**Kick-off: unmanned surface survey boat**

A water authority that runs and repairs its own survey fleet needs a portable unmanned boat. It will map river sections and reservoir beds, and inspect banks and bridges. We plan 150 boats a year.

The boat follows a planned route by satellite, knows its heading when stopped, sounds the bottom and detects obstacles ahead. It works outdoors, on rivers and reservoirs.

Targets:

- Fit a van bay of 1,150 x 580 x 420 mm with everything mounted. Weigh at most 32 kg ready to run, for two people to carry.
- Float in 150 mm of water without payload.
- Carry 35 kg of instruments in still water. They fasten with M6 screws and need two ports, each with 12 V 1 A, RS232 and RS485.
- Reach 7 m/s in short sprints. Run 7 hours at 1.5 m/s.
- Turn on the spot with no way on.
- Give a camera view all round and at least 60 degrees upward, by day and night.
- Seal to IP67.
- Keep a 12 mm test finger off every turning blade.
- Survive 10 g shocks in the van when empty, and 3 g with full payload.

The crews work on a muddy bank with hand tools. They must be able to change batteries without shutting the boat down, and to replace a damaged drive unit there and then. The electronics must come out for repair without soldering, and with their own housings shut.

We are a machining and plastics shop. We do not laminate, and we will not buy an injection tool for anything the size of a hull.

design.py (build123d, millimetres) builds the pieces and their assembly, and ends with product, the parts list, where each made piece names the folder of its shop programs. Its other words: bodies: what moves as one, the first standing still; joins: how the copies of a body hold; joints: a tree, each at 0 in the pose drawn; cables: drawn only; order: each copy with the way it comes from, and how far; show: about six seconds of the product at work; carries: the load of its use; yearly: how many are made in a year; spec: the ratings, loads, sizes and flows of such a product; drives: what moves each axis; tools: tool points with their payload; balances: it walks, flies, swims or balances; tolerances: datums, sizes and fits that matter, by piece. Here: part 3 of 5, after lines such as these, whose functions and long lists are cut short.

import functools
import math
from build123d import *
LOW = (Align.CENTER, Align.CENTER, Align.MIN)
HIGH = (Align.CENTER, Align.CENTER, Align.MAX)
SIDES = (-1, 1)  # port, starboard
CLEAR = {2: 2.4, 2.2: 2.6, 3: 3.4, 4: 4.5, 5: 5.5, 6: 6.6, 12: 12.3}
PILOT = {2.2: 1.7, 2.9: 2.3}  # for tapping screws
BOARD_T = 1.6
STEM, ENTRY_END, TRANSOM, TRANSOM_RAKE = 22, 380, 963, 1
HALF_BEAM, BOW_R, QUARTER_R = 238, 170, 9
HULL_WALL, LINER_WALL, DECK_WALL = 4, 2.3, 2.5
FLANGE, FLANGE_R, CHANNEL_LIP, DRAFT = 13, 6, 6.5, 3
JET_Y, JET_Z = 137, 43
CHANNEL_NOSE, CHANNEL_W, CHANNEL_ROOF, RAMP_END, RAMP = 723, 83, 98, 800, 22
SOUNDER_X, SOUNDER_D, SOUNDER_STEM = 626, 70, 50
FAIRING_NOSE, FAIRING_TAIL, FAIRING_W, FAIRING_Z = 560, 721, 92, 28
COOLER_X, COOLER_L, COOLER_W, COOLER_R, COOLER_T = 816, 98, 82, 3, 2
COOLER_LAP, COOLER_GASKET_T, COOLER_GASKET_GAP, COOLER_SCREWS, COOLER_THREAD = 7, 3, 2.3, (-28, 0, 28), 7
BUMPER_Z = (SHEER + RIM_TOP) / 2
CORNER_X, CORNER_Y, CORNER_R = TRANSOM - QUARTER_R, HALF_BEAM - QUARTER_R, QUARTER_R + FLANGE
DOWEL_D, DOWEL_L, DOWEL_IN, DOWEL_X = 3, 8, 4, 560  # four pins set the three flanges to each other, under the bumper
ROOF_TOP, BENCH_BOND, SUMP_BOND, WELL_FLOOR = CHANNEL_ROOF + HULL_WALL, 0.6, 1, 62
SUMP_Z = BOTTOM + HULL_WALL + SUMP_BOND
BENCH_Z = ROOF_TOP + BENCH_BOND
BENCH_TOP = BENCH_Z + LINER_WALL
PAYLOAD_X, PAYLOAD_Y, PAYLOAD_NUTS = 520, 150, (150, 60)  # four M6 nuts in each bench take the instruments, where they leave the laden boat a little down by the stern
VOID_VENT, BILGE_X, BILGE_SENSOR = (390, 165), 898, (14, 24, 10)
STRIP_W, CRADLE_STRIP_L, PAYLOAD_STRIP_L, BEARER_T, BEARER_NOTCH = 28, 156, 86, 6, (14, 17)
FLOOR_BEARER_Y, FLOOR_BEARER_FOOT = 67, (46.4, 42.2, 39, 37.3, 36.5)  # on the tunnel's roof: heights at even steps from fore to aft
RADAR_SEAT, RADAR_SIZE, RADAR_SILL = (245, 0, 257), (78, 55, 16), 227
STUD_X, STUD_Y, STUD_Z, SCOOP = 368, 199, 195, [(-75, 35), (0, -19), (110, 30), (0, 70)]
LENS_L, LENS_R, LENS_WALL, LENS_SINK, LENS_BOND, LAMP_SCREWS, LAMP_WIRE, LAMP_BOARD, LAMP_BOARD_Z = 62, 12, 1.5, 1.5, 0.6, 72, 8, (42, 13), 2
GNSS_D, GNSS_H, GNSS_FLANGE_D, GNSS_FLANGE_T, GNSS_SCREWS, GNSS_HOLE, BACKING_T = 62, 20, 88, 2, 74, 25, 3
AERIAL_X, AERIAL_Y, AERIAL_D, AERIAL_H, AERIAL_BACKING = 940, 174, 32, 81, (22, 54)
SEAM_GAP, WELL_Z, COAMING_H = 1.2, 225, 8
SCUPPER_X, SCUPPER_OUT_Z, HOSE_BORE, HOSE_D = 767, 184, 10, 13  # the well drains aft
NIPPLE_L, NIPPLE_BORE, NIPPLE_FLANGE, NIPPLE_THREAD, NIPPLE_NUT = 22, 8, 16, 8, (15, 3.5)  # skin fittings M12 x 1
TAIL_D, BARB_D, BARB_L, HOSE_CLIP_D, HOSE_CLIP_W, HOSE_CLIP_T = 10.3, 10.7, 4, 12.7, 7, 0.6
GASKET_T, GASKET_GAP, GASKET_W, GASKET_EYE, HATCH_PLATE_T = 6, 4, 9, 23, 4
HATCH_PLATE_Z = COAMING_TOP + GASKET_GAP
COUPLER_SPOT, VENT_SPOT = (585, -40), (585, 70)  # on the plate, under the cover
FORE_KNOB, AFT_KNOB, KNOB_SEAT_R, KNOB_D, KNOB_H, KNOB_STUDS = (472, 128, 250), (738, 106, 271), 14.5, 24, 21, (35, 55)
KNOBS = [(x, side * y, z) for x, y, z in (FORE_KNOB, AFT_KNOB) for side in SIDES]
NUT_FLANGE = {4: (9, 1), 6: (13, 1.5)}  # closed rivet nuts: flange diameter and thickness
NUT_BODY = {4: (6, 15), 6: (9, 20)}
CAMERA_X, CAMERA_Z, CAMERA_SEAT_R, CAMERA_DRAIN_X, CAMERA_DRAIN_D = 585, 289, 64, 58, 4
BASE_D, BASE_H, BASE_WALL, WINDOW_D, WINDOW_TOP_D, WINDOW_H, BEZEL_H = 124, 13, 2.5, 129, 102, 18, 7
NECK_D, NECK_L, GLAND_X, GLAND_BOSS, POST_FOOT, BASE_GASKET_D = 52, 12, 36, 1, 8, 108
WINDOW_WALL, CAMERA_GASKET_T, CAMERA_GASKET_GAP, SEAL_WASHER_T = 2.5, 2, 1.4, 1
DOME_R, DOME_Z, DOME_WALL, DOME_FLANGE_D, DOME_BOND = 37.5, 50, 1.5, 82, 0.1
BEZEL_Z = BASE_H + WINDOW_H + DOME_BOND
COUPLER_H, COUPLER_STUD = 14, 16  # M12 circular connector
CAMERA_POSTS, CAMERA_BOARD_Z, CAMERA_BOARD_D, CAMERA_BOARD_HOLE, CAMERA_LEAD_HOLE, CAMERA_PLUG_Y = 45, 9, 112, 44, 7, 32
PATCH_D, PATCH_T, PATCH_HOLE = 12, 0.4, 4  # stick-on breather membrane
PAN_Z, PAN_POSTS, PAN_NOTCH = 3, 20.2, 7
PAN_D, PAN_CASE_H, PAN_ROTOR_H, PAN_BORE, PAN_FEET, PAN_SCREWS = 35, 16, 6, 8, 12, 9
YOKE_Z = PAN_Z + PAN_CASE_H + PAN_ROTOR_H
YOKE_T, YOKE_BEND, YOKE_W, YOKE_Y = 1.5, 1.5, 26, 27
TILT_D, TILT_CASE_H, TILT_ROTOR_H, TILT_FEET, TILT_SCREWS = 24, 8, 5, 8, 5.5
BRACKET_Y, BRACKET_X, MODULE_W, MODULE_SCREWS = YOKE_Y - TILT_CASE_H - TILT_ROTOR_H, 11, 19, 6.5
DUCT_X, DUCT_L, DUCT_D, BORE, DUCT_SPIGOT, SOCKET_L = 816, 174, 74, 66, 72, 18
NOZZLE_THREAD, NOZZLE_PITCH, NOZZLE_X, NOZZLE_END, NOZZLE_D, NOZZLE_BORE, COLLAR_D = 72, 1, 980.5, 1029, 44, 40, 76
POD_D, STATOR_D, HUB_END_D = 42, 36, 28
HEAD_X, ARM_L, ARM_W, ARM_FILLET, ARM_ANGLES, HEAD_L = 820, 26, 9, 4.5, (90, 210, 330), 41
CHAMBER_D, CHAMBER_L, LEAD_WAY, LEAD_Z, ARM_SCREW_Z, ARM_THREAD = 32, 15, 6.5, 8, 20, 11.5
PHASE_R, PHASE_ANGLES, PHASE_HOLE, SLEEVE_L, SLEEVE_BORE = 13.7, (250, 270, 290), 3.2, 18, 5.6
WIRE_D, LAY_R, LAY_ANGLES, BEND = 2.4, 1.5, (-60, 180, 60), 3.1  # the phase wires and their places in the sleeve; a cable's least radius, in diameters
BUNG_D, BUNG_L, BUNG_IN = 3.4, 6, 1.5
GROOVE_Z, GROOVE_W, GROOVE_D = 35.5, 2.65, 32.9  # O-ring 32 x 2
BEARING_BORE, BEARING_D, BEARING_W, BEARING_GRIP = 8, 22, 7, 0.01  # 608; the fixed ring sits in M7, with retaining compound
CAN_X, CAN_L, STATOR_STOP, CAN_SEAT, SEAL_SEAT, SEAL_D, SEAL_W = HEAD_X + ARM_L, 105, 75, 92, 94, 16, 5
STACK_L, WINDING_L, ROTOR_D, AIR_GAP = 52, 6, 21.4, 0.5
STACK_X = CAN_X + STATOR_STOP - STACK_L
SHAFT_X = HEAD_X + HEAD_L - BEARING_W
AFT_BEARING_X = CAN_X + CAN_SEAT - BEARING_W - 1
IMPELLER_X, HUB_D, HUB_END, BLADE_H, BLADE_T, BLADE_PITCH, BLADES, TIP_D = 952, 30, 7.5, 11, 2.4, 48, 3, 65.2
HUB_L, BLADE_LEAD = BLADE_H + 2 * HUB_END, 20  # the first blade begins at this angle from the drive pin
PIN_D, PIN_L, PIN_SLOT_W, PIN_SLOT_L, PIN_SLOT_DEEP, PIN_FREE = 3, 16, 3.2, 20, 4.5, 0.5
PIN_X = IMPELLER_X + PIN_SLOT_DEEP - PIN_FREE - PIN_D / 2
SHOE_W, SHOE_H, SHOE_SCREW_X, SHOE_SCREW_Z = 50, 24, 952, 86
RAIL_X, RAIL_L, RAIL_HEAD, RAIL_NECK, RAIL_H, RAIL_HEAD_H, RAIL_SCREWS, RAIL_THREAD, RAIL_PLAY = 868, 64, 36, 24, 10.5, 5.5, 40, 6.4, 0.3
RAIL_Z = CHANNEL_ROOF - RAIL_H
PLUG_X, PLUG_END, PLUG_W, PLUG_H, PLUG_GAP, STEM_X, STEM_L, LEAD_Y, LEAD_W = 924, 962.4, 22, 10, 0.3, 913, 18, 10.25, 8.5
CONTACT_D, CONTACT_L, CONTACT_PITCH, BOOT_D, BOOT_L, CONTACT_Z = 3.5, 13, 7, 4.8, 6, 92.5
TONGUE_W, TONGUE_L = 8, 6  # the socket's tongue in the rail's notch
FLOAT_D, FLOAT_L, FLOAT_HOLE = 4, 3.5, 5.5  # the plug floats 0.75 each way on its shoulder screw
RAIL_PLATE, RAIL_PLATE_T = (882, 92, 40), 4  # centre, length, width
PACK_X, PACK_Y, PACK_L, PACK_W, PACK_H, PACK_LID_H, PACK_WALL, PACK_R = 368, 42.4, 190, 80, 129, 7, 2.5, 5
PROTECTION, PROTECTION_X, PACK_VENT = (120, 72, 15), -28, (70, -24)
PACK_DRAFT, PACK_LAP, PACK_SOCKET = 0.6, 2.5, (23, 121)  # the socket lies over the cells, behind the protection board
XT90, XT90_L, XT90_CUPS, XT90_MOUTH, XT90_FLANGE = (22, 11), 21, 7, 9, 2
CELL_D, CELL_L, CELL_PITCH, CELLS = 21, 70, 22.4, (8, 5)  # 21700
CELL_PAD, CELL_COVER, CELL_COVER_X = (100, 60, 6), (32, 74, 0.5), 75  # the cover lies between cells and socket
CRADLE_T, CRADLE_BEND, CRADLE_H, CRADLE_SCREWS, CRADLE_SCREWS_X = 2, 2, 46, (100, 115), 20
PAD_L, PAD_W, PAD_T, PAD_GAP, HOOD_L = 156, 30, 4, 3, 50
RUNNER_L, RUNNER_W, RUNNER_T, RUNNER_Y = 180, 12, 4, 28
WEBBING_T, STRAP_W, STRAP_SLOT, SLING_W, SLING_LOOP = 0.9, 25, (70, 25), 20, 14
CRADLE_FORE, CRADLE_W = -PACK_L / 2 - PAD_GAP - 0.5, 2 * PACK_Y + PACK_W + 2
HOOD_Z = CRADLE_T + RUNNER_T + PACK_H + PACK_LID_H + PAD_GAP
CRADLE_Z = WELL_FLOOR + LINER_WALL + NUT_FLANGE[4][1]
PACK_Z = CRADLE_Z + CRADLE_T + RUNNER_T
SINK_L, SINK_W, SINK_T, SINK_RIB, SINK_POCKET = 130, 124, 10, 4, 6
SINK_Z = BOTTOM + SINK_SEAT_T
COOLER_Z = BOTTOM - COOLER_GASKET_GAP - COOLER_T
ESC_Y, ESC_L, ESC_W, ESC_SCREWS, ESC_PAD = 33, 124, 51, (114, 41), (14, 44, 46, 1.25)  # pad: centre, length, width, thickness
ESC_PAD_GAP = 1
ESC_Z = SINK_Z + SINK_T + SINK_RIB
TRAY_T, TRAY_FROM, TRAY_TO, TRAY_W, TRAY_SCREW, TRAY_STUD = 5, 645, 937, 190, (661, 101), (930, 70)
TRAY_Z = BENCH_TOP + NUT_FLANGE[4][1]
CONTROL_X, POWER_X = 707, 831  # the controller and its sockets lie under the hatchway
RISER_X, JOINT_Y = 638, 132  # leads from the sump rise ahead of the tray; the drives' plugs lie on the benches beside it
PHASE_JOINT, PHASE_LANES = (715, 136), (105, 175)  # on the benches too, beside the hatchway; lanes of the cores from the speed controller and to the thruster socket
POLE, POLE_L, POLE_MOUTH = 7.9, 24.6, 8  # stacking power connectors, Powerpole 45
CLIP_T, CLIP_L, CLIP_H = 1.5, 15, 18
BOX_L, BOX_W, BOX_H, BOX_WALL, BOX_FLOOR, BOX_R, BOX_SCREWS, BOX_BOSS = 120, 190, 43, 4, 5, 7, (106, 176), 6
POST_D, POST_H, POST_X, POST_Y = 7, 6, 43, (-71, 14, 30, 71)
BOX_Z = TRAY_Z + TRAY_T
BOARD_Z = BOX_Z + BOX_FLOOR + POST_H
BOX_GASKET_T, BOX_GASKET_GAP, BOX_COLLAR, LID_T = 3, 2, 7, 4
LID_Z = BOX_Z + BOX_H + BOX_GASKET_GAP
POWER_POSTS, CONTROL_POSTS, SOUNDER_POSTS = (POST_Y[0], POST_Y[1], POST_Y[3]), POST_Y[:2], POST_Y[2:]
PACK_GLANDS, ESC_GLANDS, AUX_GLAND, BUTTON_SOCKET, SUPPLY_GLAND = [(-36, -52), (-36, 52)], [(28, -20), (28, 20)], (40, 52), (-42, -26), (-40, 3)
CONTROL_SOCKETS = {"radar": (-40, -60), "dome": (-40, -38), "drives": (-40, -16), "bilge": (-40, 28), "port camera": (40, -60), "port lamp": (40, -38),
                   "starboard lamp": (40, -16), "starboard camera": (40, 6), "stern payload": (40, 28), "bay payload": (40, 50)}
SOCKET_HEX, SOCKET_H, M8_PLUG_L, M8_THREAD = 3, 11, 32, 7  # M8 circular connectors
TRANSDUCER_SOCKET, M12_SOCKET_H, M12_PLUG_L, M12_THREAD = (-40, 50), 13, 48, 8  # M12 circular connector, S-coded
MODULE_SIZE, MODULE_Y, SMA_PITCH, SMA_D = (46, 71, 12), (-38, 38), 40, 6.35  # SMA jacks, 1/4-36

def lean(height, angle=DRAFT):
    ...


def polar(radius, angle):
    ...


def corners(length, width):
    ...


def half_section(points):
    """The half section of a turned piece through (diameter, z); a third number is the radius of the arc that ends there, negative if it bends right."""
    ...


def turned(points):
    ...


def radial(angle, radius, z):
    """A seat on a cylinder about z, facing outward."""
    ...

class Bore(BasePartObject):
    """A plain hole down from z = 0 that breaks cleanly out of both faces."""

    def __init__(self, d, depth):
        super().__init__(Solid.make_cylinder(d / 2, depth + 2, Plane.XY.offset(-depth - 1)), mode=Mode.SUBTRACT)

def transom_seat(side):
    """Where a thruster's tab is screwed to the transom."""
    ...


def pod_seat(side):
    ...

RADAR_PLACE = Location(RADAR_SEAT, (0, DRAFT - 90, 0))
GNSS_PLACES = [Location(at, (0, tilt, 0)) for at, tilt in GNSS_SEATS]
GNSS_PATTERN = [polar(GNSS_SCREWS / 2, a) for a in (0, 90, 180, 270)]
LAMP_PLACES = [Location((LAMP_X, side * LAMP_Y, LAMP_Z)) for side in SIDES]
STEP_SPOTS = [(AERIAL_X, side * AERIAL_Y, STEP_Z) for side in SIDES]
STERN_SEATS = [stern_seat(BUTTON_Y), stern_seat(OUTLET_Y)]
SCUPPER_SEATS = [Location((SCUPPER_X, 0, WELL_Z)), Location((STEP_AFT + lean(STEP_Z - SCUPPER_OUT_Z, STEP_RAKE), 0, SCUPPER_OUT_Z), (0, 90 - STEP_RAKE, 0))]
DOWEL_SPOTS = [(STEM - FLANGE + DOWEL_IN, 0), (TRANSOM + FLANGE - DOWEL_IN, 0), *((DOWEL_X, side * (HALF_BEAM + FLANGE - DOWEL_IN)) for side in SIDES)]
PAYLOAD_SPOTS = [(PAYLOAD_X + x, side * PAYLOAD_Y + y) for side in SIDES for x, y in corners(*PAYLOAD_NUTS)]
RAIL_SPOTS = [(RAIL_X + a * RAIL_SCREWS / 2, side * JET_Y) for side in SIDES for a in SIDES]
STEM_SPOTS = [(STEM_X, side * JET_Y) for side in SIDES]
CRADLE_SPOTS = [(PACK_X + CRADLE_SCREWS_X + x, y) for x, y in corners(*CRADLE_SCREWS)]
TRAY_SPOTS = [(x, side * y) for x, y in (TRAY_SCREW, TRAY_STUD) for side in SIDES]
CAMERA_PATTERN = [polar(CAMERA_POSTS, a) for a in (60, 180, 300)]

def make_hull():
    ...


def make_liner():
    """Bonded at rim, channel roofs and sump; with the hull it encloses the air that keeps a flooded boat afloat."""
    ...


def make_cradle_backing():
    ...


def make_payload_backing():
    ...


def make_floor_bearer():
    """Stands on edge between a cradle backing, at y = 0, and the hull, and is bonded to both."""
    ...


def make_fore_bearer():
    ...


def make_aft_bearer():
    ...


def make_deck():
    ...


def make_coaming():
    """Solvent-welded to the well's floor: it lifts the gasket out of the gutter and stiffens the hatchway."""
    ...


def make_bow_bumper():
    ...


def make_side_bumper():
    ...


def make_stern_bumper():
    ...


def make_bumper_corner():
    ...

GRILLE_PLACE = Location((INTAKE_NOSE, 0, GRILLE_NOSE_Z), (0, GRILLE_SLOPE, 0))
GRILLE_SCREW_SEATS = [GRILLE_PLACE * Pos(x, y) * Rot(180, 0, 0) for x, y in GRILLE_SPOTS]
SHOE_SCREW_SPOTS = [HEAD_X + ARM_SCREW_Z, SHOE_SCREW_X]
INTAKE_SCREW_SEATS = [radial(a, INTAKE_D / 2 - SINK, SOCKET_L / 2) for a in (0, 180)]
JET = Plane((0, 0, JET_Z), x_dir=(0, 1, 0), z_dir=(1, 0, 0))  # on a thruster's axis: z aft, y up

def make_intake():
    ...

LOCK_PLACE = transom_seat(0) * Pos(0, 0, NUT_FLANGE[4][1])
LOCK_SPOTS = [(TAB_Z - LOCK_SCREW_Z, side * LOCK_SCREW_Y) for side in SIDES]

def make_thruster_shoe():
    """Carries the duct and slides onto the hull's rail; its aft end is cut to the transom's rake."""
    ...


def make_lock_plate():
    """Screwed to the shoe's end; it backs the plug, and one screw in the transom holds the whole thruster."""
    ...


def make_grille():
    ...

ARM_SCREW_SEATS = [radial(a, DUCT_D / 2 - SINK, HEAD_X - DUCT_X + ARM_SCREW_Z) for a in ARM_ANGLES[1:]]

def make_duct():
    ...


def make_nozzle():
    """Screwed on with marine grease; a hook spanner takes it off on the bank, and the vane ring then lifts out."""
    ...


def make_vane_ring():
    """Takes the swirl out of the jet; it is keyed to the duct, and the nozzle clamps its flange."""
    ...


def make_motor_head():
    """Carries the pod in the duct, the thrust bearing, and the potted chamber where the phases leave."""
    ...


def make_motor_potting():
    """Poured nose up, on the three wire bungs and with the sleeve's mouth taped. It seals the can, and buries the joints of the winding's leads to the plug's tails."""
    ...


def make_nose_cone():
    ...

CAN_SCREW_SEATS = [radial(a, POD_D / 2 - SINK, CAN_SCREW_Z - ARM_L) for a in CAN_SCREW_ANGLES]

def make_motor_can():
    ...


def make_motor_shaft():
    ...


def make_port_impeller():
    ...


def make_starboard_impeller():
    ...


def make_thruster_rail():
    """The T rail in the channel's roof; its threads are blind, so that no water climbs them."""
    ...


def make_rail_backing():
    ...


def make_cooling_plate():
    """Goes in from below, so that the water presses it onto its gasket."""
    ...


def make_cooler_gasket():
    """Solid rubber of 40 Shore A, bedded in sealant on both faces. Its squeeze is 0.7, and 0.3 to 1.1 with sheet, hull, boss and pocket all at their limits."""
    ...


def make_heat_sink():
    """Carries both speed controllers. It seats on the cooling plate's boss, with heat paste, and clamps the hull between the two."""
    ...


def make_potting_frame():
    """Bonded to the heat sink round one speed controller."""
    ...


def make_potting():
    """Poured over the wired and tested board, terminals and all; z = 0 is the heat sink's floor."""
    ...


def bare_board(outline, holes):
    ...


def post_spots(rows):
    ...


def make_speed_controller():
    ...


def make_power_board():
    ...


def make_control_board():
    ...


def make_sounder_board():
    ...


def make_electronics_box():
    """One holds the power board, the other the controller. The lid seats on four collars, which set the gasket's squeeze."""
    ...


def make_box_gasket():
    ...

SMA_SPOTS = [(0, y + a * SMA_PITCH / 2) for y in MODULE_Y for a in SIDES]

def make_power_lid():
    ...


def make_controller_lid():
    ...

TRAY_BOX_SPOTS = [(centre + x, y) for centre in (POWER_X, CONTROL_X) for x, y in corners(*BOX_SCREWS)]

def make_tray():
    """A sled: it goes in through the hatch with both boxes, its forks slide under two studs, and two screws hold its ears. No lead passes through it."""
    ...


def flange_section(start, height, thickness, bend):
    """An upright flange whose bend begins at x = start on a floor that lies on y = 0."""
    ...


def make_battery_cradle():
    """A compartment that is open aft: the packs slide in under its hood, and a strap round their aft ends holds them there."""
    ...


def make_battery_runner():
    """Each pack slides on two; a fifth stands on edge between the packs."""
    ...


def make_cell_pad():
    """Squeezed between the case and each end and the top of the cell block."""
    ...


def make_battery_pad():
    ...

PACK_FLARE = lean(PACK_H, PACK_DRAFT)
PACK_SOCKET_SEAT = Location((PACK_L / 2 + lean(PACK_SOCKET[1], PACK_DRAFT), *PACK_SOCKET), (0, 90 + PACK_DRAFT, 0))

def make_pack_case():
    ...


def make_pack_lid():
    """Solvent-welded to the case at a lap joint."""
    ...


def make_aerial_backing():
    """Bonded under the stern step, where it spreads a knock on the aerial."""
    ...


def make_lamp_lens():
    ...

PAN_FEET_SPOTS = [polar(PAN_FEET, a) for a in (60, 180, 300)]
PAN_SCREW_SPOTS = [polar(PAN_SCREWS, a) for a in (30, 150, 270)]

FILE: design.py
def make_camera_window():
    """Dark to the eye; the night lamps look level through it, 5 above the base's lip."""
    with BuildPart() as window:
        revolve(half_section([(WINDOW_D, 0), (WINDOW_TOP_D, WINDOW_H), (WINDOW_TOP_D - 2 * WINDOW_WALL, WINDOW_H), (WINDOW_D - 2 * WINDOW_WALL, 0)]), Axis.Z)
    return window.part


def make_window_gasket():
    with BuildPart() as gasket:
        with BuildSketch():
            Circle(WINDOW_D / 2)
            Circle(WINDOW_D / 2 - WINDOW_WALL - 0.2, mode=Mode.SUBTRACT)
        extrude(amount=CAMERA_GASKET_T)
    return gasket.part


def make_camera_bezel():
    """Its three legs reach down to the board; the screws in them draw the whole camera onto the hatch cover."""
    throat, leg = 2 * DOME_R + 2.6, BEZEL_Z - CAMERA_BOARD_Z - BOARD_T
    with BuildPart() as bezel:
        revolve(half_section([(throat, 0), (WINDOW_TOP_D, 0), (WINDOW_TOP_D - 2, 2.5), (throat + 4, BEZEL_H), (throat, BEZEL_H)]), Axis.Z)
        with Locations(*CAMERA_PATTERN):
            Cylinder(3.2, leg, align=HIGH)
        with Locations(*[Location((x, y, -leg), (180, 0, 0)) for x, y in CAMERA_PATTERN]):
            Bore(PILOT[2.9], 10)
    return bezel.part


def dome_body(wall):
    """A half ball on a drafted skirt; z = 0 is the underside of its flange."""
    radius, centre = DOME_R - wall, DOME_Z - BEZEL_Z + DOME_WALL + DOME_BOND
    side, height = polar(radius, DRAFT)
    with BuildPart() as body:
        revolve(half_section([(0, -wall), (2 * (side + lean(centre + height + wall)), -wall), (2 * side, centre + height), (0, centre + radius, radius)]), Axis.Z)
    return body.part


def make_camera_dome():
    with BuildPart() as dome:
        add(dome_body(0))
        Cylinder(DOME_FLANGE_D / 2, DOME_WALL, align=LOW)
        add(dome_body(DOME_WALL), mode=Mode.SUBTRACT)
    return dome.part


def make_camera_board():
    with BuildSketch() as ring:
        Circle(CAMERA_BOARD_D / 2)
    return bare_board(ring.sketch, [((0, 0), CAMERA_BOARD_HOLE), ((GLAND_X, 0), CAMERA_LEAD_HOLE), *((at, 3.2) for at in CAMERA_PATTERN)])


def make_pan_yoke():
    rise, start = DOME_Z - YOKE_Z, YOKE_Y - YOKE_BEND
    with BuildPart() as yoke:
        with BuildSketch():
            Circle(YOKE_W / 2)
            Rectangle(YOKE_W, start, align=(Align.CENTER, Align.MIN))
        extrude(amount=YOKE_T)
        extrude(Plane.YZ * flange_section(start, rise, YOKE_T, YOKE_BEND), YOKE_W / 2, both=True)
        with BuildSketch(Plane.XZ.offset(-YOKE_Y)):
            with Locations((0, rise)):
                Circle(YOKE_W / 2)
        extrude(amount=-YOKE_T)
        with Locations((0, 0, YOKE_T)):
            Bore(PAN_BORE, YOKE_T)
        with Locations(*[(x, y, YOKE_T) for x, y in PAN_SCREW_SPOTS], *[Location((0, YOKE_Y, rise + a * TILT_FEET), (90, 0, 0)) for a in SIDES]):
            Bore(CLEAR[2], YOKE_T)
    return yoke.part


def make_camera_bracket():
    """Lies on the tilt motor's rotor at z = 0; its upright leg backs the camera module."""
    start, reach = BRACKET_X - YOKE_BEND, BRACKET_Y + MODULE_W / 2
    with BuildPart() as bracket:
        with BuildSketch():
            Circle(MODULE_W / 2)
            Rectangle(start, MODULE_W, align=(Align.MIN, Align.CENTER))
        extrude(amount=YOKE_T)
        extrude(Plane.XZ * flange_section(start, reach, YOKE_T, YOKE_BEND), MODULE_W / 2, both=True)
        with Locations(*[seat for a in SIDES for seat in (Location((0, a * TILT_SCREWS, YOKE_T)), Location((BRACKET_X + YOKE_T, a * MODULE_SCREWS, BRACKET_Y), (0, 90, 0)))]):
            Bore(CLEAR[2], YOKE_T)
    return bracket.part


# ================================================================ bought parts, to their catalogue sizes
def ring(bore, outside, width):
    return turned([(bore, 0), (outside, 0), (outside, width), (bore, width)])


def screw(kind, d, length):
    """Cap, button, sunk (ISO 4762, 7380, 10642) or tapping screw; its origin is the middle of the face that bears, or of a sunk head's top."""
    key = {2: 1.5, 2.2: 1.5, 2.9: 2.2, 3: 2, 4: 2.5, 5: 4}[d] + 0.5 * (kind == "cap" and d in (3, 4))
    wide, high = {"cap": ({2: 3.8, 3: 5.5, 4: 7, 5: 8.5}.get(d), d), "button": (1.9 * d, 0.55 * d), "sunk": (2.24 * d, 0), "tapping": (1.9 * d, 0.83 * d)}[kind]
    head = {"cap": [(d, 0), (wide, 0), (wide, 0.9 * high), (0.9 * wide, high)],
            "button": [(d, 0), (wide, 0), (wide, 0.15 * high), (0.45 * wide, high, 0.6 * wide)],
            "sunk": [(d, (d - wide) / 2), (wide, 0)],
            "tapping": [(d, 0), (wide, 0), (wide, 0.55 * high), (0.66 * wide, high, 0.7 * d)]}[kind]
    tip = [(0.2 * d, -length), (d, 0.8 * d - length)] if kind == "tapping" else [(0.8 * d, -length), (d, 0.1 * d - length)]
    with BuildPart() as part:
        revolve(half_section([(0, -length), *tip, *head, (0, high)]), Axis.Z)
        with BuildSketch(Plane.XY.offset(high)):
            RegularPolygon(key / 2, 6, major_radius=False)
        extrude(amount=-0.4 * d, mode=Mode.SUBTRACT)
    return part.part


def nut(d, flats, height, collar=0):
    with BuildPart() as part:
        with BuildSketch():
            RegularPolygon(flats / 2, 6, major_radius=False)
        extrude(amount=height)
        if collar:
            Cylinder(0.47 * flats, height + collar, align=LOW)
        Hole(d / 2)
    return part.part


def shoulder_screw(d, length, shoulder, height, head):
    """z = 0 is the foot of its shoulder."""
    return turned([(0, -length), (d, -length), (d, 0), (shoulder, 0), (shoulder, height), (head, height), (head, height + d - 0.5), (0, height + d - 0.5)])


def make_pin(d, length):
    return turned([(0, 0), (d - 0.6, 0), (d, 0.3), (d, length - 0.3), (d - 0.6, length), (0, length)])


def make_rivet_nut(d):
    """Closed end; z = 0 is the face of the sheet."""
    (flange, thick), (body, length) = NUT_FLANGE[d], NUT_BODY[d]
    return turned([(0, -length), (body, -length), (body, 0), (flange, 0), (flange, thick), (d, thick), (d, 2 - length), (0, 2 - length)])


def make_gland(d, cable):
    """Its seal is open to the largest cable that it takes"""
    flats, height = {12: (15, 22), 16: (19, 25)}[d]
    with BuildPart() as gland:
        revolve(half_section([(cable, -8), (d, -8), (d, 5.5), (flats + 1.7, 5.5), (flats + 1.7, height - 6), (d, height, 8), (cable, height)]), Axis.Z)
        add(nut(d - 1, flats, 3.5))
    return gland.part


def make_inner_ring():
    return turned([(BEARING_BORE, 0), (12.5, 0), (12.5, 2.5), (13.6, 3), (13.6, 4), (12.5, 4.5), (12.5, BEARING_W), (BEARING_BORE, BEARING_W)])


def make_outer_ring():
    return turned([(13, 0), (BEARING_D, 0), (BEARING_D, BEARING_W), (13, BEARING_W), (13, 4.33), (13.7, 4.02), (13.7, 2.98), (13, 2.67)])


def make_o_ring():
    with BuildPart() as seal:
        Torus(17, 1)
    return seal.part


def make_lip_seal():
    """Its rubber case is 0.2 over the bore. The hollow of the inner seal, which the outer one closes, is packed with marine grease."""
    return turned([(SEAL_D + 0.2, 0), (SEAL_D + 0.2, SEAL_W), (SEAL_D - 2, SEAL_W), (SEAL_D - 2, 1.4), (10.6, 1.4), (10.6, 4.4), (8.4, 4.4), (7.7, 3.6), (9, 1.4), (9, 0)])


def make_stator():
    bore = ROTOR_D + 2 * AIR_GAP
    return turned([(bore, 0), (bore + 1, 0), (bore + 1, -WINDING_L), (32, -WINDING_L), (32, 0), (STATOR_D - 0.06, 0), (STATOR_D - 0.06, STACK_L), (32, STACK_L),
                   (32, STACK_L + WINDING_L), (bore + 1, STACK_L + WINDING_L), (bore + 1, STACK_L), (bore, STACK_L)])


def make_thruster_socket():
    """Hangs under the channel's roof at z = 0, its three funnels facing aft. The lock plate stops the thruster before the plug bottoms."""
    reach, rail_end = PLUG_X - PLUG_GAP - STEM_X, RAIL_X + RAIL_L / 2 - STEM_X
    way = turned([(0, 0), (BOOT_D + 1.8, 0), (BOOT_D, -1.2), (BOOT_D, -BOOT_L - 0.5), (CONTACT_D + 0.1, -BOOT_L - 1.2), (CONTACT_D + 0.1, -CONTACT_L - 0.5), (0, -CONTACT_L - 0.5)])
    with BuildPart() as socket:
        Box(2 * reach, PLUG_W, PLUG_H, align=HIGH)
        with BuildSketch():
            with Locations((rail_end, 0)):
                SlotOverall(2 * TONGUE_L - 1.4, TONGUE_W - 0.2)
        extrude(amount=-PLUG_H)
        Cylinder(6, STEM_L, align=LOW)
        with Locations(*[Location((reach, k * CONTACT_PITCH, CONTACT_Z - CHANNEL_ROOF), (0, 90, 0)) for k in (-1, 0, 1)]):
            add(way, mode=Mode.SUBTRACT)
    return socket.part


def make_thruster_plug():
    """Moulded onto the motor's tails; x = 0 is its face. Each pin has a rubber boot that wipes its funnel dry and seals in it."""
    pin = turned([(0, 0), (BOOT_D + 0.06, 0), (BOOT_D + 0.06, BOOT_L - 0.7), (CONTACT_D, BOOT_L), (CONTACT_D, CONTACT_L - 1.2), (1.5, CONTACT_L), (0, CONTACT_L)])
    with BuildPart() as plug:
        Box(PLUG_END - PLUG_X, PLUG_W, PLUG_H - 0.4, align=(Align.MIN, Align.CENTER, Align.CENTER))
        with Locations(*[Location((0, k * CONTACT_PITCH, 0), (0, -90, 0)) for k in (-1, 0, 1)]):
            add(pin)
        with Locations(Location((PLUG_END - PLUG_X, 0, 0), (0, 90, 0))):
            Cylinder(1.5, 7, align=HIGH, mode=Mode.SUBTRACT)
    return plug.part


def make_transducer():
    return turned([(0, -2), (SOUNDER_D - 3, -2), (SOUNDER_D, 0), (SOUNDER_STEM, 0), (SOUNDER_STEM, 28), (44, 28), (44, 36), (12, 40), (12, 46), (0, 46)])


def make_cell_block():
    """Forty 21700 cells between two holders, welded 8S5P."""
    with BuildPart() as block:
        with Locations(Plane.XZ):
            with GridLocations(CELL_PITCH, CELL_PITCH, *CELLS):
                Cylinder(CELL_D / 2, CELL_L)
        with Locations(*[(0, side * CELL_L / 2, 0) for side in SIDES]):
            Box(CELLS[0] * CELL_PITCH, 4.4, CELLS[1] * CELL_PITCH)
    return block.part


def block(length, width, height):
    with BuildPart() as part:
        Box(length, width, height, align=LOW)
    return part.part


def make_xt90_socket(flange=0):
    """Housing and solder cups; z = 0 is its mouth, or with a flange the outer face of the wall."""
    (wide, high), back = XT90, flange - XT90_L
    with BuildPart() as socket:
        with Locations((0, 0, back)):
            Box(high, wide, XT90_L, align=LOW)
            with GridLocations(1, wide / 2, 1, 2):
                Cylinder(2.8, XT90_CUPS, align=HIGH)
        if flange:
            Box(high + 3, wide + 1, flange, align=LOW)
        with Locations((0, 0, flange)):
            Box(high - 2, wide - 2, XT90_MOUTH + 0.5, align=HIGH, mode=Mode.SUBTRACT)
    return socket.part


def make_xt90_plug():
    wide, high = XT90
    with BuildPart() as plug:
        Box(high - 1.96, wide - 1.96, XT90_MOUTH, align=HIGH)  # a little tight in the socket
        Box(high, wide, XT90_L, align=LOW)
    return plug.part


def make_phase_socket():
    """Three poles, keyed by the way they are stacked; z = 0 is its mouth. The contacts snap in after the thruster socket's cores have passed hull and nut."""
    with BuildPart() as socket:
        Box(POLE, 3 * POLE, POLE_L, align=HIGH)
        with GridLocations(1, POLE, 1, 3):
            Box(POLE - 2, POLE - 2, POLE_MOUTH + 0.5, align=HIGH, mode=Mode.SUBTRACT)
    return socket.part

def make_phase_plug():
    with BuildPart() as plug:
        Box(POLE, 3 * POLE, POLE_L - POLE_MOUTH, align=LOW)
        with GridLocations(1, POLE, 1, 3):
            Box(POLE - 1.96, POLE - 1.96, POLE_MOUTH, align=HIGH)  # a little tight in the socket
    return plug.part


def make_plug_clip(width):
    """Its jaws hold a socket of that width on edge."""
    with BuildPart() as clip:
        Box(width + 2 * CLIP_T, CLIP_L, CLIP_H, align=LOW)
        with Locations((0, 0, CLIP_T)):
            Box(width - 0.06, CLIP_L, CLIP_H, align=LOW, mode=Mode.SUBTRACT)
    return clip.part


def make_sling():
    """Sewn into a loop round one pack, and bonded to it. Its slack stands out aft as a pull, and rises into a carrying handle."""
    foot, rim, top = PACK_L / 2, PACK_L / 2 + PACK_FLARE, PACK_H + PACK_LID_H
    with BuildSketch(Plane.XZ) as inside:
        Polygon((-foot, 0), (foot, 0), (foot + lean(70, PACK_DRAFT), 70), (rim + SLING_LOOP, 95), (rim + SLING_LOOP, top), (-rim, top), (-rim, PACK_H), align=None)
    with BuildPart() as sling:
        with BuildSketch(Plane.XZ):
            add(inside.sketch_local)
            offset(amount=WEBBING_T)
            add(inside.sketch_local, mode=Mode.SUBTRACT)
        extrude(amount=SLING_W / 2, both=True)
    return sling.part


def make_strap():
    """From slot to slot of the cradle, round the aft ends of both packs; it opens in the hatchway."""
    slot, aft, half = STRAP_SLOT[0] + 2, PACK_L / 2 + lean(STRAP_SLOT[1] + STRAP_W / 2 - CRADLE_T - RUNNER_T, PACK_DRAFT) + WEBBING_T, CRADLE_W / 2 + CRADLE_T
    with BuildPart() as strap:
        with BuildSketch():
            with Locations(((slot + aft) / 2, 0)):
                Rectangle(aft - slot + 2 * WEBBING_T, 2 * (half + WEBBING_T))
                Rectangle(aft - slot, 2 * half, mode=Mode.SUBTRACT)
            with Locations((slot, 0)):
                Rectangle(4, CRADLE_W - 1, mode=Mode.SUBTRACT)
        extrude(amount=STRAP_W / 2, both=True)
    return strap.part


def make_panel_socket():
    """M8 circular socket with wire tails, screwed into a lid at z = 0 by an M12 x 1.5 neck with O-ring."""
    with BuildPart() as socket:
        revolve(half_section([(0, -8), (12, -8), (12, 0), (8, 0), (8, SOCKET_H), (0, SOCKET_H)]), Axis.Z)
        add(nut(7, 14, SOCKET_HEX))
    return socket.part


def m8_cap(length, tail):
    """The coupling nut of an M8 plug, with the moulded body behind it."""
    return turned([(0, M8_THREAD + 0.5), (8, M8_THREAD + 0.5), (8, 0), (10, 0), (10, 0.7 * length), (tail, length), (0, length)])


def make_transducer_socket():
    """M12 circular socket with wire tails, screwed into the lid at z = 0 by an M16 x 1.5 neck with O-ring."""
    floor = M12_SOCKET_H - M12_THREAD - 0.5
    with BuildPart() as socket:
        revolve(half_section([(0, -8), (16, -8), (16, 0), (15, 0), (15, M12_SOCKET_H), (12, M12_SOCKET_H), (12, floor), (0, floor)]), Axis.Z)
        add(nut(14, 18, SOCKET_HEX))
    return socket.part


def make_transducer_plug():
    return turned([(0, 0), (12, 0), (12, M12_THREAD), (16, M12_THREAD), (16, 0.75 * M12_PLUG_L), (7, M12_PLUG_L), (0, M12_PLUG_L)])


def make_nipple():
    """Its flange lies on the deck at z = 0; its nut passes over the barb."""
    return turned([(NIPPLE_BORE, -NIPPLE_L), (HOSE_BORE - 0.6, -NIPPLE_L), (BARB_D, BARB_L - NIPPLE_L), (TAIL_D, BARB_L - NIPPLE_L), (TAIL_D, -NIPPLE_THREAD),
                   (12, -NIPPLE_THREAD), (12, 0), (NIPPLE_FLANGE, 0), (NIPPLE_FLANGE, 1), (NIPPLE_BORE, 1)])


def make_hose_clip():
    """As it is when its ear has been pinched shut."""
    with BuildPart() as clip:
        Cylinder(HOSE_CLIP_D / 2 + HOSE_CLIP_T, HOSE_CLIP_W, align=LOW)
        with Locations((0, HOSE_CLIP_D / 2)):
            Box(5, 6, HOSE_CLIP_W, align=LOW)
        Hole(HOSE_CLIP_D / 2)
    return clip.part


def make_scupper_hose():
    """From the gutter behind the coaming, over the power box, to the stern."""
    inlet, outlet = ([(seat * Pos(0, 0, -depth)).position for depth in (NIPPLE_THREAD + 0.5, run)] for seat, run in zip(SCUPPER_SEATS, (44, 32)))
    with BuildPart() as hose:
        with BuildLine() as way:
            FilletPolyline(*inlet, *outlet[::-1], radius=21)
        with BuildSketch(Plane(inlet[0])):
            Circle(HOSE_D / 2)
            Circle(HOSE_BORE / 2, mode=Mode.SUBTRACT)
        sweep(path=way.line)
    return hose.part


def make_radio_module():
    """Hangs under the lid at z = 0 by its two SMA jacks."""
    with BuildPart() as module:
        Box(*MODULE_SIZE, align=HIGH)
        with GridLocations(1, SMA_PITCH, 1, 2):
            Cylinder(SMA_D / 2, 12, align=LOW)
    return module.part


def make_radar():
    wide, high, deep = RADAR_SIZE
    with BuildPart() as radar:
        with BuildSketch():
            RectangleRounded(high, wide, 4)
        extrude(amount=deep)
        fillet(radar.edges().filter_by(Plane.XY), 2)
        Cylinder(6, 12, align=HIGH)
    return radar.part


def on_stud(body, length=12):
    """A round unit with an M12 stud under it."""
    return turned([(0, -length), (12, -length), (12, 0), *body])


def make_knob(stud):
    with BuildPart() as knob:
        revolve(half_section([(0, -stud), (5, -stud), (6, 0.5 - stud), (6, 0), (18, 0), (18, 10), (KNOB_D, 12), (KNOB_D, KNOB_H - 1), (KNOB_D - 2, KNOB_H), (0, KNOB_H)]), Axis.Z)
        with Locations((0, 0, 11)):
            with PolarLocations(KNOB_D / 2 + 0.9, 12):
                Cylinder(1.6, KNOB_H, align=LOW, mode=Mode.SUBTRACT)
    return knob.part


def motor_half(d, height, bore, spots, face):
    """Case or rotor of a gimbal motor, tapped M2 in its lower (face 0) or upper (face 1) end."""
    with BuildPart() as half:
        Cylinder(d / 2, height, align=LOW)
        Hole(bore / 2)
        with Locations(*[(x, y, face * (height - 4.8)) for x, y in spots]):
            Cylinder(1, 4.8, align=LOW, mode=Mode.SUBTRACT)
    return half.part


def make_cable_bush():
    return turned([(6, -4), (PAN_BORE - 0.6, -4), (PAN_BORE + 0.5, -3), (PAN_BORE + 0.5, 0), (11, 0), (11, 0.8), (7, 0.8), (6, 0.3)])


def make_camera_module():
    """Looks along +z from its back at z = 0."""
    with BuildPart() as module:
        Box(MODULE_W, MODULE_W, 14, align=LOW)
        revolve(half_section([(0, 14), (12, 14), (12, 22), (14, 22), (14, 28), (11, 28), (0, 29, 16)]), Axis.Z)
        with GridLocations(2 * MODULE_SCREWS, 1, 2, 1):
            Cylinder(1, 5.5, align=LOW, mode=Mode.SUBTRACT)
    return module.part


# ================================================================ places
FLIP = Rot(180, 0, 0)
HERE = Location()


def jets(x):
    """On both thruster axes at x, with z running aft and y up."""
    return [Pos(x, side * JET_Y) * JET.location for side in SIDES]


def under(seat, depth):
    """On the far side of a wall, facing away from it."""
    return seat * Pos(0, 0, -depth) * FLIP


def spread(places, spots, z=0):
    return [place * Pos(x, y, z) for place in places for x, y in spots]


JET_PLANES = [Location((0, side * JET_Y, 0)) for side in SIDES]
PACKS = [Location((PACK_X, side * PACK_Y, PACK_Z)) for side in SIDES]
PACK_SOCKETS = [pack * PACK_SOCKET_SEAT for pack in PACKS]
ESCS = [Location((COOLER_X, side * ESC_Y, ESC_Z)) for side in SIDES]
POTS = spread(ESCS, [(0, 0)], -SINK_RIB)
DRIVE_JOINTS = [Location(Plane((RISER_X, side * JOINT_Y, BENCH_TOP + CLIP_T + XT90[0] / 2), x_dir=(1, 0, 0), z_dir=(0, -side, 0))) for side in SIDES]
PHASE_JOINTS = [Location(Plane((PHASE_JOINT[0], side * PHASE_JOINT[1], BENCH_TOP + CLIP_T + 1.5 * POLE), x_dir=(1, 0, 0), z_dir=(0, -side, 0))) for side in SIDES]
CRADLE = Location((PACK_X, 0, CRADLE_Z))
RUNNERS = [*spread([CRADLE], [(0, side * PACK_Y + a * RUNNER_Y) for side in SIDES for a in SIDES], CRADLE_T), CRADLE * Location((0, RUNNER_T / 2, CRADLE_T + RUNNER_W / 2), (90, 0, 0))]
BATTERY_PADS = [CRADLE * Pos(CRADLE_FORE + HOOD_L - PAD_W / 2 - 3, 0, HOOD_Z) * FLIP, CRADLE * Location((CRADLE_FORE, 0, CRADLE_H + 8), (0, 90, 0))]
BOXES = [Location((x, 0, BOX_Z)) for x in (POWER_X, CONTROL_X)]
POWER_LID, CONTROL_LID = (Location((x, 0, LID_Z)) for x in (POWER_X, CONTROL_X))
POWER_DECK, CONTROL_DECK = (Location((x, 0, BOARD_Z)) for x in (POWER_X, CONTROL_X))
STUDS = [Location((STUD_X, side * STUD_Y, STUD_Z)) for side in SIDES]
CAMERA = Location((CAMERA_X, 0, CAMERA_Z))
TILT = CAMERA * Location((0, YOKE_Y, DOME_Z), (90, 0, 0))
BRACKET = TILT * Pos(0, 0, TILT_CASE_H + TILT_ROTOR_H)
CAMERA_GLAND = CAMERA * Pos(GLAND_X, 0, -GLAND_BOSS) * FLIP
COUPLER_SEAT, HATCH_VENT_SEAT = spread([HERE], (COUPLER_SPOT, VENT_SPOT), HATCH_PLATE_Z + HATCH_PLATE_T)
VOID_VENT_SEAT = Location((*VOID_VENT, BENCH_TOP))
BILGE_SEAT = Location((BILGE_X, 0, SUMP_Z + LINER_WALL))
M8_SEATS = [*spread([POWER_LID], [BUTTON_SOCKET], LID_T), *spread([CONTROL_LID], CONTROL_SOCKETS.values(), LID_T)]
M8_PLUGS = spread(M8_SEATS, [(0, 0)], SOCKET_H - M8_THREAD)
M12_SEAT = CONTROL_LID * Pos(*TRANSDUCER_SOCKET, LID_T)
M12_PLUG = M12_SEAT * Pos(0, 0, M12_SOCKET_H - M12_THREAD)
CELL_TOP = PACK_WALL + CELLS[1] * CELL_PITCH
CELL_MIDDLE = (PACK_WALL + CELL_TOP) / 2
CELL_PAD_SEATS = [*(Location((a * (PACK_L / 2 - PACK_WALL + lean(CELL_MIDDLE - PACK_WALL, PACK_DRAFT)), 0, CELL_MIDDLE), (0, -a * (90 - PACK_DRAFT), 0)) for a in SIDES),
                  Pos(PROTECTION_X, 0, PACK_H + PACK_LID_H - PACK_WALL) * FLIP]

CRADLE_BACKINGS = [Location((PACK_X + CRADLE_SCREWS_X, side * CRADLE_SCREWS[1] / 2, WELL_FLOOR - BACKING_T)) for side in SIDES]
FLOOR_BEARERS = [Location((PACK_X + CRADLE_SCREWS_X, side * FLOOR_BEARER_Y + BEARER_T / 2, WELL_FLOOR - BACKING_T), (90, 0, 0)) for side in SIDES]
PAYLOAD_BACKINGS = [Location((PAYLOAD_X + a * PAYLOAD_NUTS[0] / 2, side * PAYLOAD_Y, BENCH_Z - BACKING_T), (0, 0, 90 * side)) for a in SIDES for side in SIDES]
BENCH_BEARERS = [strip * Location((0, BEARER_T / 2, 0), (90, 0, 0)) for strip in PAYLOAD_BACKINGS]
RIVET_NUTS = [*map(transom_seat, SIDES), *spread([HERE], CRADLE_SPOTS, WELL_FLOOR + LINER_WALL), *spread([HERE], TRAY_SPOTS, BENCH_TOP)]
AERIAL_BACKINGS = [under(Location(spot), DECK_WALL) for spot in STEP_SPOTS]
DECK_NUTS = [*(under(seat, DECK_WALL) for seat in (RADAR_PLACE, *map(pod_seat, SIDES), *STERN_SEATS)), *spread(AERIAL_BACKINGS, [(0, 0)], BACKING_T)]
SCUPPER_NUTS = [under(seat, DECK_WALL) * Rot(0, 0, 90) for seat in SCUPPER_SEATS]
INNER_NUTS = [under(COUPLER_SEAT, HATCH_PLATE_T), under(HATCH_VENT_SEAT, HATCH_PLATE_T), under(VOID_VENT_SEAT, LINER_WALL)]
LAMP_SCREW_SEATS = spread(LAMP_PLACES, [(a * LAMP_SCREWS / 2, 0) for a in SIDES])
RAIL_SCREW_PLACES = spread([HERE], RAIL_SPOTS, BENCH_TOP + RAIL_PLATE_T)
CAN_SCREW_PLACES = [jet * seat for jet in jets(CAN_X) for seat in CAN_SCREW_SEATS]
ARM_SCREW_PLACES = [jet * seat for jet in jets(DUCT_X) for seat in ARM_SCREW_SEATS]
GRILLE_SCREW_PLACES = [plane * seat for plane in JET_PLANES for seat in GRILLE_SCREW_SEATS]
LOCK_PLATES = [plane * LOCK_PLACE for plane in JET_PLANES]
LOCK_SCREW_PLACES = spread(LOCK_PLATES, [(0, 0), *LOCK_SPOTS], BACKING_T)
INTAKE_SCREW_PLACES = [jet * seat for jet in jets(DUCT_X) for seat in INTAKE_SCREW_SEATS]
BOARD_SCREW_PLACES = [*spread(ESCS, corners(*ESC_SCREWS), BOARD_T), *spread([POWER_DECK], post_spots(POWER_POSTS), BOARD_T), *spread([CONTROL_DECK], post_spots(POST_Y), BOARD_T)]
ANTENNA_SCREW_PLACES = spread(GNSS_PLACES, GNSS_PATTERN, GNSS_FLANGE_T)
GIMBAL_SCREW_PLACES = [*(seat * FLIP for seat in spread([CAMERA], PAN_FEET_SPOTS, PAN_Z - YOKE_T)), *spread([CAMERA], PAN_SCREW_SPOTS, YOKE_Z + YOKE_T),
                       *(TILT * Pos(0, a * TILT_FEET, -YOKE_T) * FLIP for a in SIDES), *(BRACKET * Pos(0, a * TILT_SCREWS, YOKE_T) for a in SIDES),
                       *(BRACKET * Location((BRACKET_X + YOKE_T, a * MODULE_SCREWS, BRACKET_Y), (0, 90, 0)) for a in SIDES)]
TILT_FEET_SPOTS, TILT_SCREW_SPOTS = ([(0, a * r) for a in SIDES] for r in (TILT_FEET, TILT_SCREWS))
CAMERA_SCREW_SEATS = [under(seat, DECK_WALL) for seat in spread([CAMERA], CAMERA_PATTERN)]


def copies(piece, places):
    return [place * piece for place in places]


if __name__ == "__main__":
    long_cap_m4, sunk_m4 = screw("cap", 4, 14), screw("sunk", 4, 12)
    nut_m12, lock_nut, washer = nut(12, 18, 6), nut(6, 10, 5.2, 1.8), ring(6.4, 12, 1.6)
    lens, hatch_nut, xt90_plug, small_screw = make_lamp_lens(), make_rivet_nut(6), make_xt90_plug(), screw("tapping", 2.2, 6.5)
    assembly = Compound(children=[
        HERE * make_hull(),  # Hull-1
        HERE * make_liner(),  # Inner skin-1
        HERE * make_deck(),  # Deck-1
        *copies(make_pin(DOWEL_D, DOWEL_L), spread([HERE], DOWEL_SPOTS, BUMPER_Z - DOWEL_L / 2)),  # Flange dowel
        Location((0, 0, WELL_Z)) * make_coaming(),  # Coaming-1
        *copies(make_nipple(), SCUPPER_SEATS),  # Scupper nipple
        *copies(nut(12, *NIPPLE_NUT), SCUPPER_NUTS),  # Scupper nut
        HERE * make_scupper_hose(),  # Scupper hose-1
        *copies(make_hose_clip(), [under(seat, NIPPLE_L - BARB_L - HOSE_CLIP_W - 1) for seat in SCUPPER_SEATS]),  # Hose clip
        Location((0, 0, BUMPER_Z)) * make_bow_bumper(),  # Bow bumper-1
        *copies(make_side_bumper(), [Location(Plane((x, side * (HALF_BEAM + FLANGE), BUMPER_Z), x_dir=(0, side, 0), z_dir=(side, 0, 0))) for side, x in zip(SIDES, (CORNER_X, ENTRY_END))]),  # Side bumper
        Location((TRANSOM + FLANGE, CORNER_Y, BUMPER_Z), (90, 0, 0)) * make_stern_bumper(),  # Stern bumper-1
        *copies(make_bumper_corner(), [Location((CORNER_X, side * CORNER_Y, BUMPER_Z), (0, 0, 45 * (side - 1))) for side in SIDES]),  # Bumper corner
        *copies(make_rivet_nut(4), RIVET_NUTS),  # Rivet nut
        *copies(hatch_nut, [Location((x, y, WELL_Z)) for x, y, z in KNOBS]),  # Hatch nut
        *copies(hatch_nut, spread([HERE], PAYLOAD_SPOTS, BENCH_TOP)),  # Payload nut
        *copies(make_cradle_backing(), CRADLE_BACKINGS),  # Cradle backing
        *copies(make_payload_backing(), PAYLOAD_BACKINGS),  # Payload backing
        *copies(make_floor_bearer(), FLOOR_BEARERS),  # Floor bearer
        *copies(make_fore_bearer(), BENCH_BEARERS[:2]),  # Fore bearer
        *copies(make_aft_bearer(), BENCH_BEARERS[2:]),  # Aft bearer
        Location((SOUNDER_X, 0, FAIRING_Z)) * make_transducer(),  # Transducer-1
        Location((SOUNDER_X, 0, FAIRING_Z + HULL_WALL)) * nut(SOUNDER_STEM, 58, 12),  # Transducer nut-1
        Location((COOLER_X, 0, COOLER_Z)) * make_cooling_plate(),  # Cooling plate-1
        Location((COOLER_X, 0, COOLER_Z + COOLER_T)) * make_cooler_gasket(),  # Cooler gasket-1
        Location((COOLER_X, 0, SINK_Z)) * make_heat_sink(),  # Heat sink-1
        *copies(screw("cap", 4, 10), [Location((COOLER_X + x, 0, SINK_Z + SINK_T)) for x in COOLER_SCREWS]),  # Cooler screw, thread lock
        BILGE_SEAT * block(*BILGE_SENSOR),  # Bilge sensor-1
        *copies(make_thruster_rail(), spread(JET_PLANES, [(RAIL_X, 0)], RAIL_Z)),  # Thruster rail
        *copies(make_rail_backing(), spread(JET_PLANES, [(RAIL_PLATE[0], 0)], BENCH_TOP)),  # Rail backing
        *copies(screw("cap", 5, 16), RAIL_SCREW_PLACES),  # Rail screw
        *copies(make_thruster_socket(), spread([HERE], STEM_SPOTS, CHANNEL_ROOF)),  # Thruster socket
        *copies(nut_m12, [*spread([HERE], STEM_SPOTS, BENCH_TOP + RAIL_PLATE_T), *(seat * FLIP for seat in GNSS_PLACES), *DECK_NUTS, *INNER_NUTS]),  # Bulkhead nut
        *copies(make_intake(), JET_PLANES),  # Intake
        *copies(make_grille(), [plane * GRILLE_PLACE for plane in JET_PLANES]),  # Grille
        *copies(small_screw, GRILLE_SCREW_PLACES),  # Grille screw
        *copies(make_duct(), jets(DUCT_X)),  # Duct
        *copies(make_vane_ring(), jets(DUCT_X + DUCT_L)),  # Vane ring
        *copies(make_nozzle(), jets(NOZZLE_X)),  # Nozzle
        *copies(make_nose_cone(), jets(HEAD_X)),  # Nose cone
        *copies(make_motor_head(), jets(HEAD_X)),  # Motor head
        *copies(ring(SLEEVE_BORE, LEAD_WAY - 0.1, SLEEVE_L), [jet * radial(ARM_ANGLES[0], DUCT_SPIGOT / 2 - SLEEVE_L, LEAD_Z) for jet in jets(HEAD_X)]),  # Lead sleeve
        *copies(ring(WIRE_D, BUNG_D, BUNG_L), spread(jets(HEAD_X), [polar(PHASE_R, a) for a in PHASE_ANGLES], CHAMBER_L + BUNG_IN)),  # Wire bung
        *copies(make_motor_potting(), jets(HEAD_X)),  # Motor potting
        *copies(make_o_ring(), jets(HEAD_X + GROOVE_Z + GROOVE_W / 2)),  # Can O-ring
        *copies(make_motor_can(), jets(CAN_X)),  # Motor can
        *copies(screw("sunk", 3, 8), CAN_SCREW_PLACES),  # Can screw, thread lock
        *copies(sunk_m4, ARM_SCREW_PLACES),  # Arm screw, thread lock
        *copies(screw("sunk", 4, 20), spread(JET_PLANES, [(SHOE_SCREW_SPOTS[0], 0)], SHOE_SCREW_Z)),  # Head screw, thread lock
        *copies(screw("sunk", 4, 10), spread(JET_PLANES, [(SHOE_SCREW_X, 0)], SHOE_SCREW_Z)),  # Shoe screw, thread lock
        *copies(screw("sunk", 3, 6), INTAKE_SCREW_PLACES),  # Intake screw, thread lock
        *copies(make_thruster_shoe(), JET_PLANES),  # Thruster shoe
        *copies(make_lock_plate(), LOCK_PLATES),  # Lock plate
        *copies(long_cap_m4, LOCK_SCREW_PLACES),  # Lock plate screw, thread lock
        *copies(make_thruster_plug(), spread(JET_PLANES, [(PLUG_X, 0)], CONTACT_Z)),  # Thruster plug
        *copies(shoulder_screw(3, 6, FLOAT_D, FLOAT_L, 7), [plane * Location((PLUG_END, 0, CONTACT_Z), (0, 90, 0)) for plane in JET_PLANES]),  # Plug screw, thread lock
        *copies(make_stator(), jets(STACK_X)),  # Thruster stator
        *copies(ring(10, ROTOR_D, STACK_L), jets(STACK_X)),  # Thruster rotor
        *copies(make_motor_shaft(), jets(SHAFT_X)),  # Motor shaft
        *copies(make_inner_ring(), jets(SHAFT_X) + jets(AFT_BEARING_X)),  # Bearing inner ring
        *copies(make_outer_ring(), jets(SHAFT_X) + jets(AFT_BEARING_X)),  # Bearing outer ring
        *copies(ring(16, 21.7, 1), jets(AFT_BEARING_X + BEARING_W)),  # Preload wave washer
        *copies(make_lip_seal(), jets(CAN_X + SEAL_SEAT) + jets(CAN_X + SEAL_SEAT + SEAL_W)),  # Shaft seal
        *copies(make_pin(PIN_D, PIN_L), [jet * radial(0, -PIN_L / 2, 0) for jet in jets(PIN_X)]),  # Drive pin
        jets(IMPELLER_X)[0] * make_port_impeller(),  # Port impeller-1
        jets(IMPELLER_X)[1] * make_starboard_impeller(),  # Starboard impeller-1
        *copies(washer, [*jets(IMPELLER_X + HUB_L), *(under(stud, DECK_WALL) for stud in STUDS)]),  # Washer
        *copies(lock_nut, [*jets(IMPELLER_X + HUB_L + 1.6), *(under(stud, DECK_WALL + 1.6) for stud in STUDS)]),  # Lock nut
        *copies(block(*ESC_PAD[1:]), spread(ESCS, [(ESC_PAD[0], 0)], -ESC_PAD_GAP)),  # Thermal pad
        *copies(make_speed_controller(), ESCS),  # Speed controller board
        *copies(make_potting_frame(), POTS),  # Potting frame
        *copies(make_potting(), POTS),  # Potting
        *copies(make_plug_clip(XT90[1]), [Location((RISER_X, side * (JOINT_Y + XT90_L / 2), BENCH_TOP)) for side in SIDES]),  # Plug clip
        *copies(make_xt90_socket(), DRIVE_JOINTS),  # Drive socket
        *copies(xt90_plug, DRIVE_JOINTS),  # Drive plug
        *copies(make_plug_clip(POLE), [Location((PHASE_JOINT[0], side * (PHASE_JOINT[1] + POLE_L / 2), BENCH_TOP)) for side in SIDES]),  # Phase clip
        *copies(make_phase_socket(), PHASE_JOINTS),  # Phase socket
        *copies(make_phase_plug(), PHASE_JOINTS),  # Phase plug
        *copies(screw("cap", 3, 6), BOARD_SCREW_PLACES),  # Board screw, thread lock
        Location((0, 0, TRAY_Z)) * make_tray(),  # Electronics tray-1
        *copies(shoulder_screw(4, 8, 5, TRAY_T + 0.5, 9), spread([HERE], TRAY_SPOTS[2:], TRAY_Z)),  # Tray stud, thread lock
        *copies(long_cap_m4, spread([HERE], TRAY_SPOTS[:2], BOX_Z)),  # Tray screw, thread lock
        *copies(make_electronics_box(), BOXES),  # Electronics box
        *copies(sunk_m4, [seat * FLIP for seat in spread([HERE], TRAY_BOX_SPOTS, TRAY_Z)]),  # Box screw, thread lock
        POWER_DECK * make_power_board(),  # Power board-1
        CONTROL_DECK * make_control_board(),  # Control board-1
        CONTROL_DECK * make_sounder_board(),  # Sounder board-1
        *copies(make_box_gasket(), [box * Pos(0, 0, BOX_H) for box in BOXES]),  # Box gasket
        POWER_LID * make_power_lid(),  # Power box lid-1
        CONTROL_LID * make_controller_lid(),  # Controller lid-1
        *copies(screw("cap", 4, 12), spread([POWER_LID, CONTROL_LID], corners(*BOX_SCREWS), LID_T)),  # Lid screw
        *copies(make_gland(16, 9.5), spread([POWER_LID], PACK_GLANDS + ESC_GLANDS, LID_T)),  # Power gland
        *copies(make_gland(12, 6.5), [*spread([POWER_LID], [AUX_GLAND], LID_T), *spread([CONTROL_LID], [SUPPLY_GLAND], LID_T), CAMERA_GLAND]),  # Signal gland
        M8_SEATS[0] * make_panel_socket(),  # Button socket-1
        M8_PLUGS[0] * m8_cap(M8_PLUG_L, 6),  # Button plug-1
        M12_SEAT * make_transducer_socket(),  # Transducer socket-1
        M12_PLUG * make_transducer_plug(),  # Transducer plug-1
        *copies(make_panel_socket(), M8_SEATS[1:]),  # Signal socket
        *copies(m8_cap(M8_PLUG_L, 6), M8_PLUGS[1:-1]),  # Signal plug
        M8_PLUGS[-1] * m8_cap(12, 8),  # Socket cap-1
        CONTROL_LID * Pos(0, MODULE_Y[0]) * make_radio_module(),  # Radio link-1
        CONTROL_LID * Pos(0, MODULE_Y[1]) * make_radio_module(),  # Satellite receiver-1

        *copies(nut(SMA_D, 8, 2), spread([CONTROL_LID], SMA_SPOTS, LID_T)),  # Jack nut
        CRADLE * make_battery_cradle(),  # Battery cradle-1
        *copies(screw("button", 4, 14), spread([HERE], CRADLE_SPOTS, CRADLE_Z + CRADLE_T)),  # Cradle screw, thread lock
        *copies(make_battery_runner(), RUNNERS),  # Battery runner
        *copies(make_battery_pad(), BATTERY_PADS),  # Battery pad
        *copies(make_pack_case(), PACKS),  # Pack case
        *copies(make_cell_block(), spread(PACKS, [(0, 0)], CELL_MIDDLE)),  # Battery cells
        *copies(make_cell_pad(), [pack * seat for pack in PACKS for seat in CELL_PAD_SEATS]),  # Cell pad
        *copies(block(*PROTECTION), spread(PACKS, [(PROTECTION_X, 0)], CELL_TOP)),  # Pack protection
        *copies(block(*CELL_COVER), spread(PACKS, [(CELL_COVER_X, 0)], CELL_TOP)),  # Cell cover
        *copies(make_xt90_socket(XT90_FLANGE), PACK_SOCKETS),  # Pack socket
        *copies(xt90_plug, spread(PACK_SOCKETS, [(0, 0)], XT90_FLANGE)),  # Pack plug
        *copies(make_pack_lid(), [pack * Pos(0, 0, PACK_H) for pack in PACKS]),  # Pack lid
        *copies(turned([(0, 0), (PATCH_D, 0), (PATCH_D, PATCH_T), (0, PATCH_T)]), [*spread(PACKS, [PACK_VENT], PACK_H + PACK_LID_H), under(CAMERA, NECK_L)]),  # Vent patch
        *copies(make_sling(), PACKS),  # Pack handle
        CRADLE * Pos(0, 0, STRAP_SLOT[1]) * make_strap(),  # Pack strap-1
        RADAR_PLACE * make_radar(),  # Radar-1
        *copies(on_stud([(17, 0), (17, 1), (15, 2), (0, 2)], 24), map(pod_seat, SIDES)),  # Side camera
        *copies(on_stud([(26, 0), (26, 3), (AERIAL_D, 4), (AERIAL_D - 3, AERIAL_H - 9), (AERIAL_D - 6, AERIAL_H - 4), (0, AERIAL_H, 24)]), map(Location, STEP_SPOTS)),  # Radio aerial
        *copies(make_aerial_backing(), AERIAL_BACKINGS),  # Aerial backing
        STERN_SEATS[0] * on_stud([(18, 0), (18, 1.5), (16, 2.5), (12, 2.5), (12, 4), (0, 4)]),  # Power button-1
        STERN_SEATS[1] * on_stud([(18, 0), (18, 4), (15, 4), (15, 11), (13, 12), (0, 12)], COUPLER_STUD),  # Payload outlet-1
        *copies(on_stud([(17, 0), (17, 5), (15, 6), (0, 6)]), [HATCH_VENT_SEAT, VOID_VENT_SEAT]),  # Pressure vent
        *copies(on_stud([(GNSS_D, 0), (GNSS_D, GNSS_H - 7), (GNSS_D - 14, GNSS_H, 7), (0, GNSS_H)]), [seat * Pos(0, 0, GNSS_FLANGE_T) for seat in GNSS_PLACES]),  # Satellite antenna
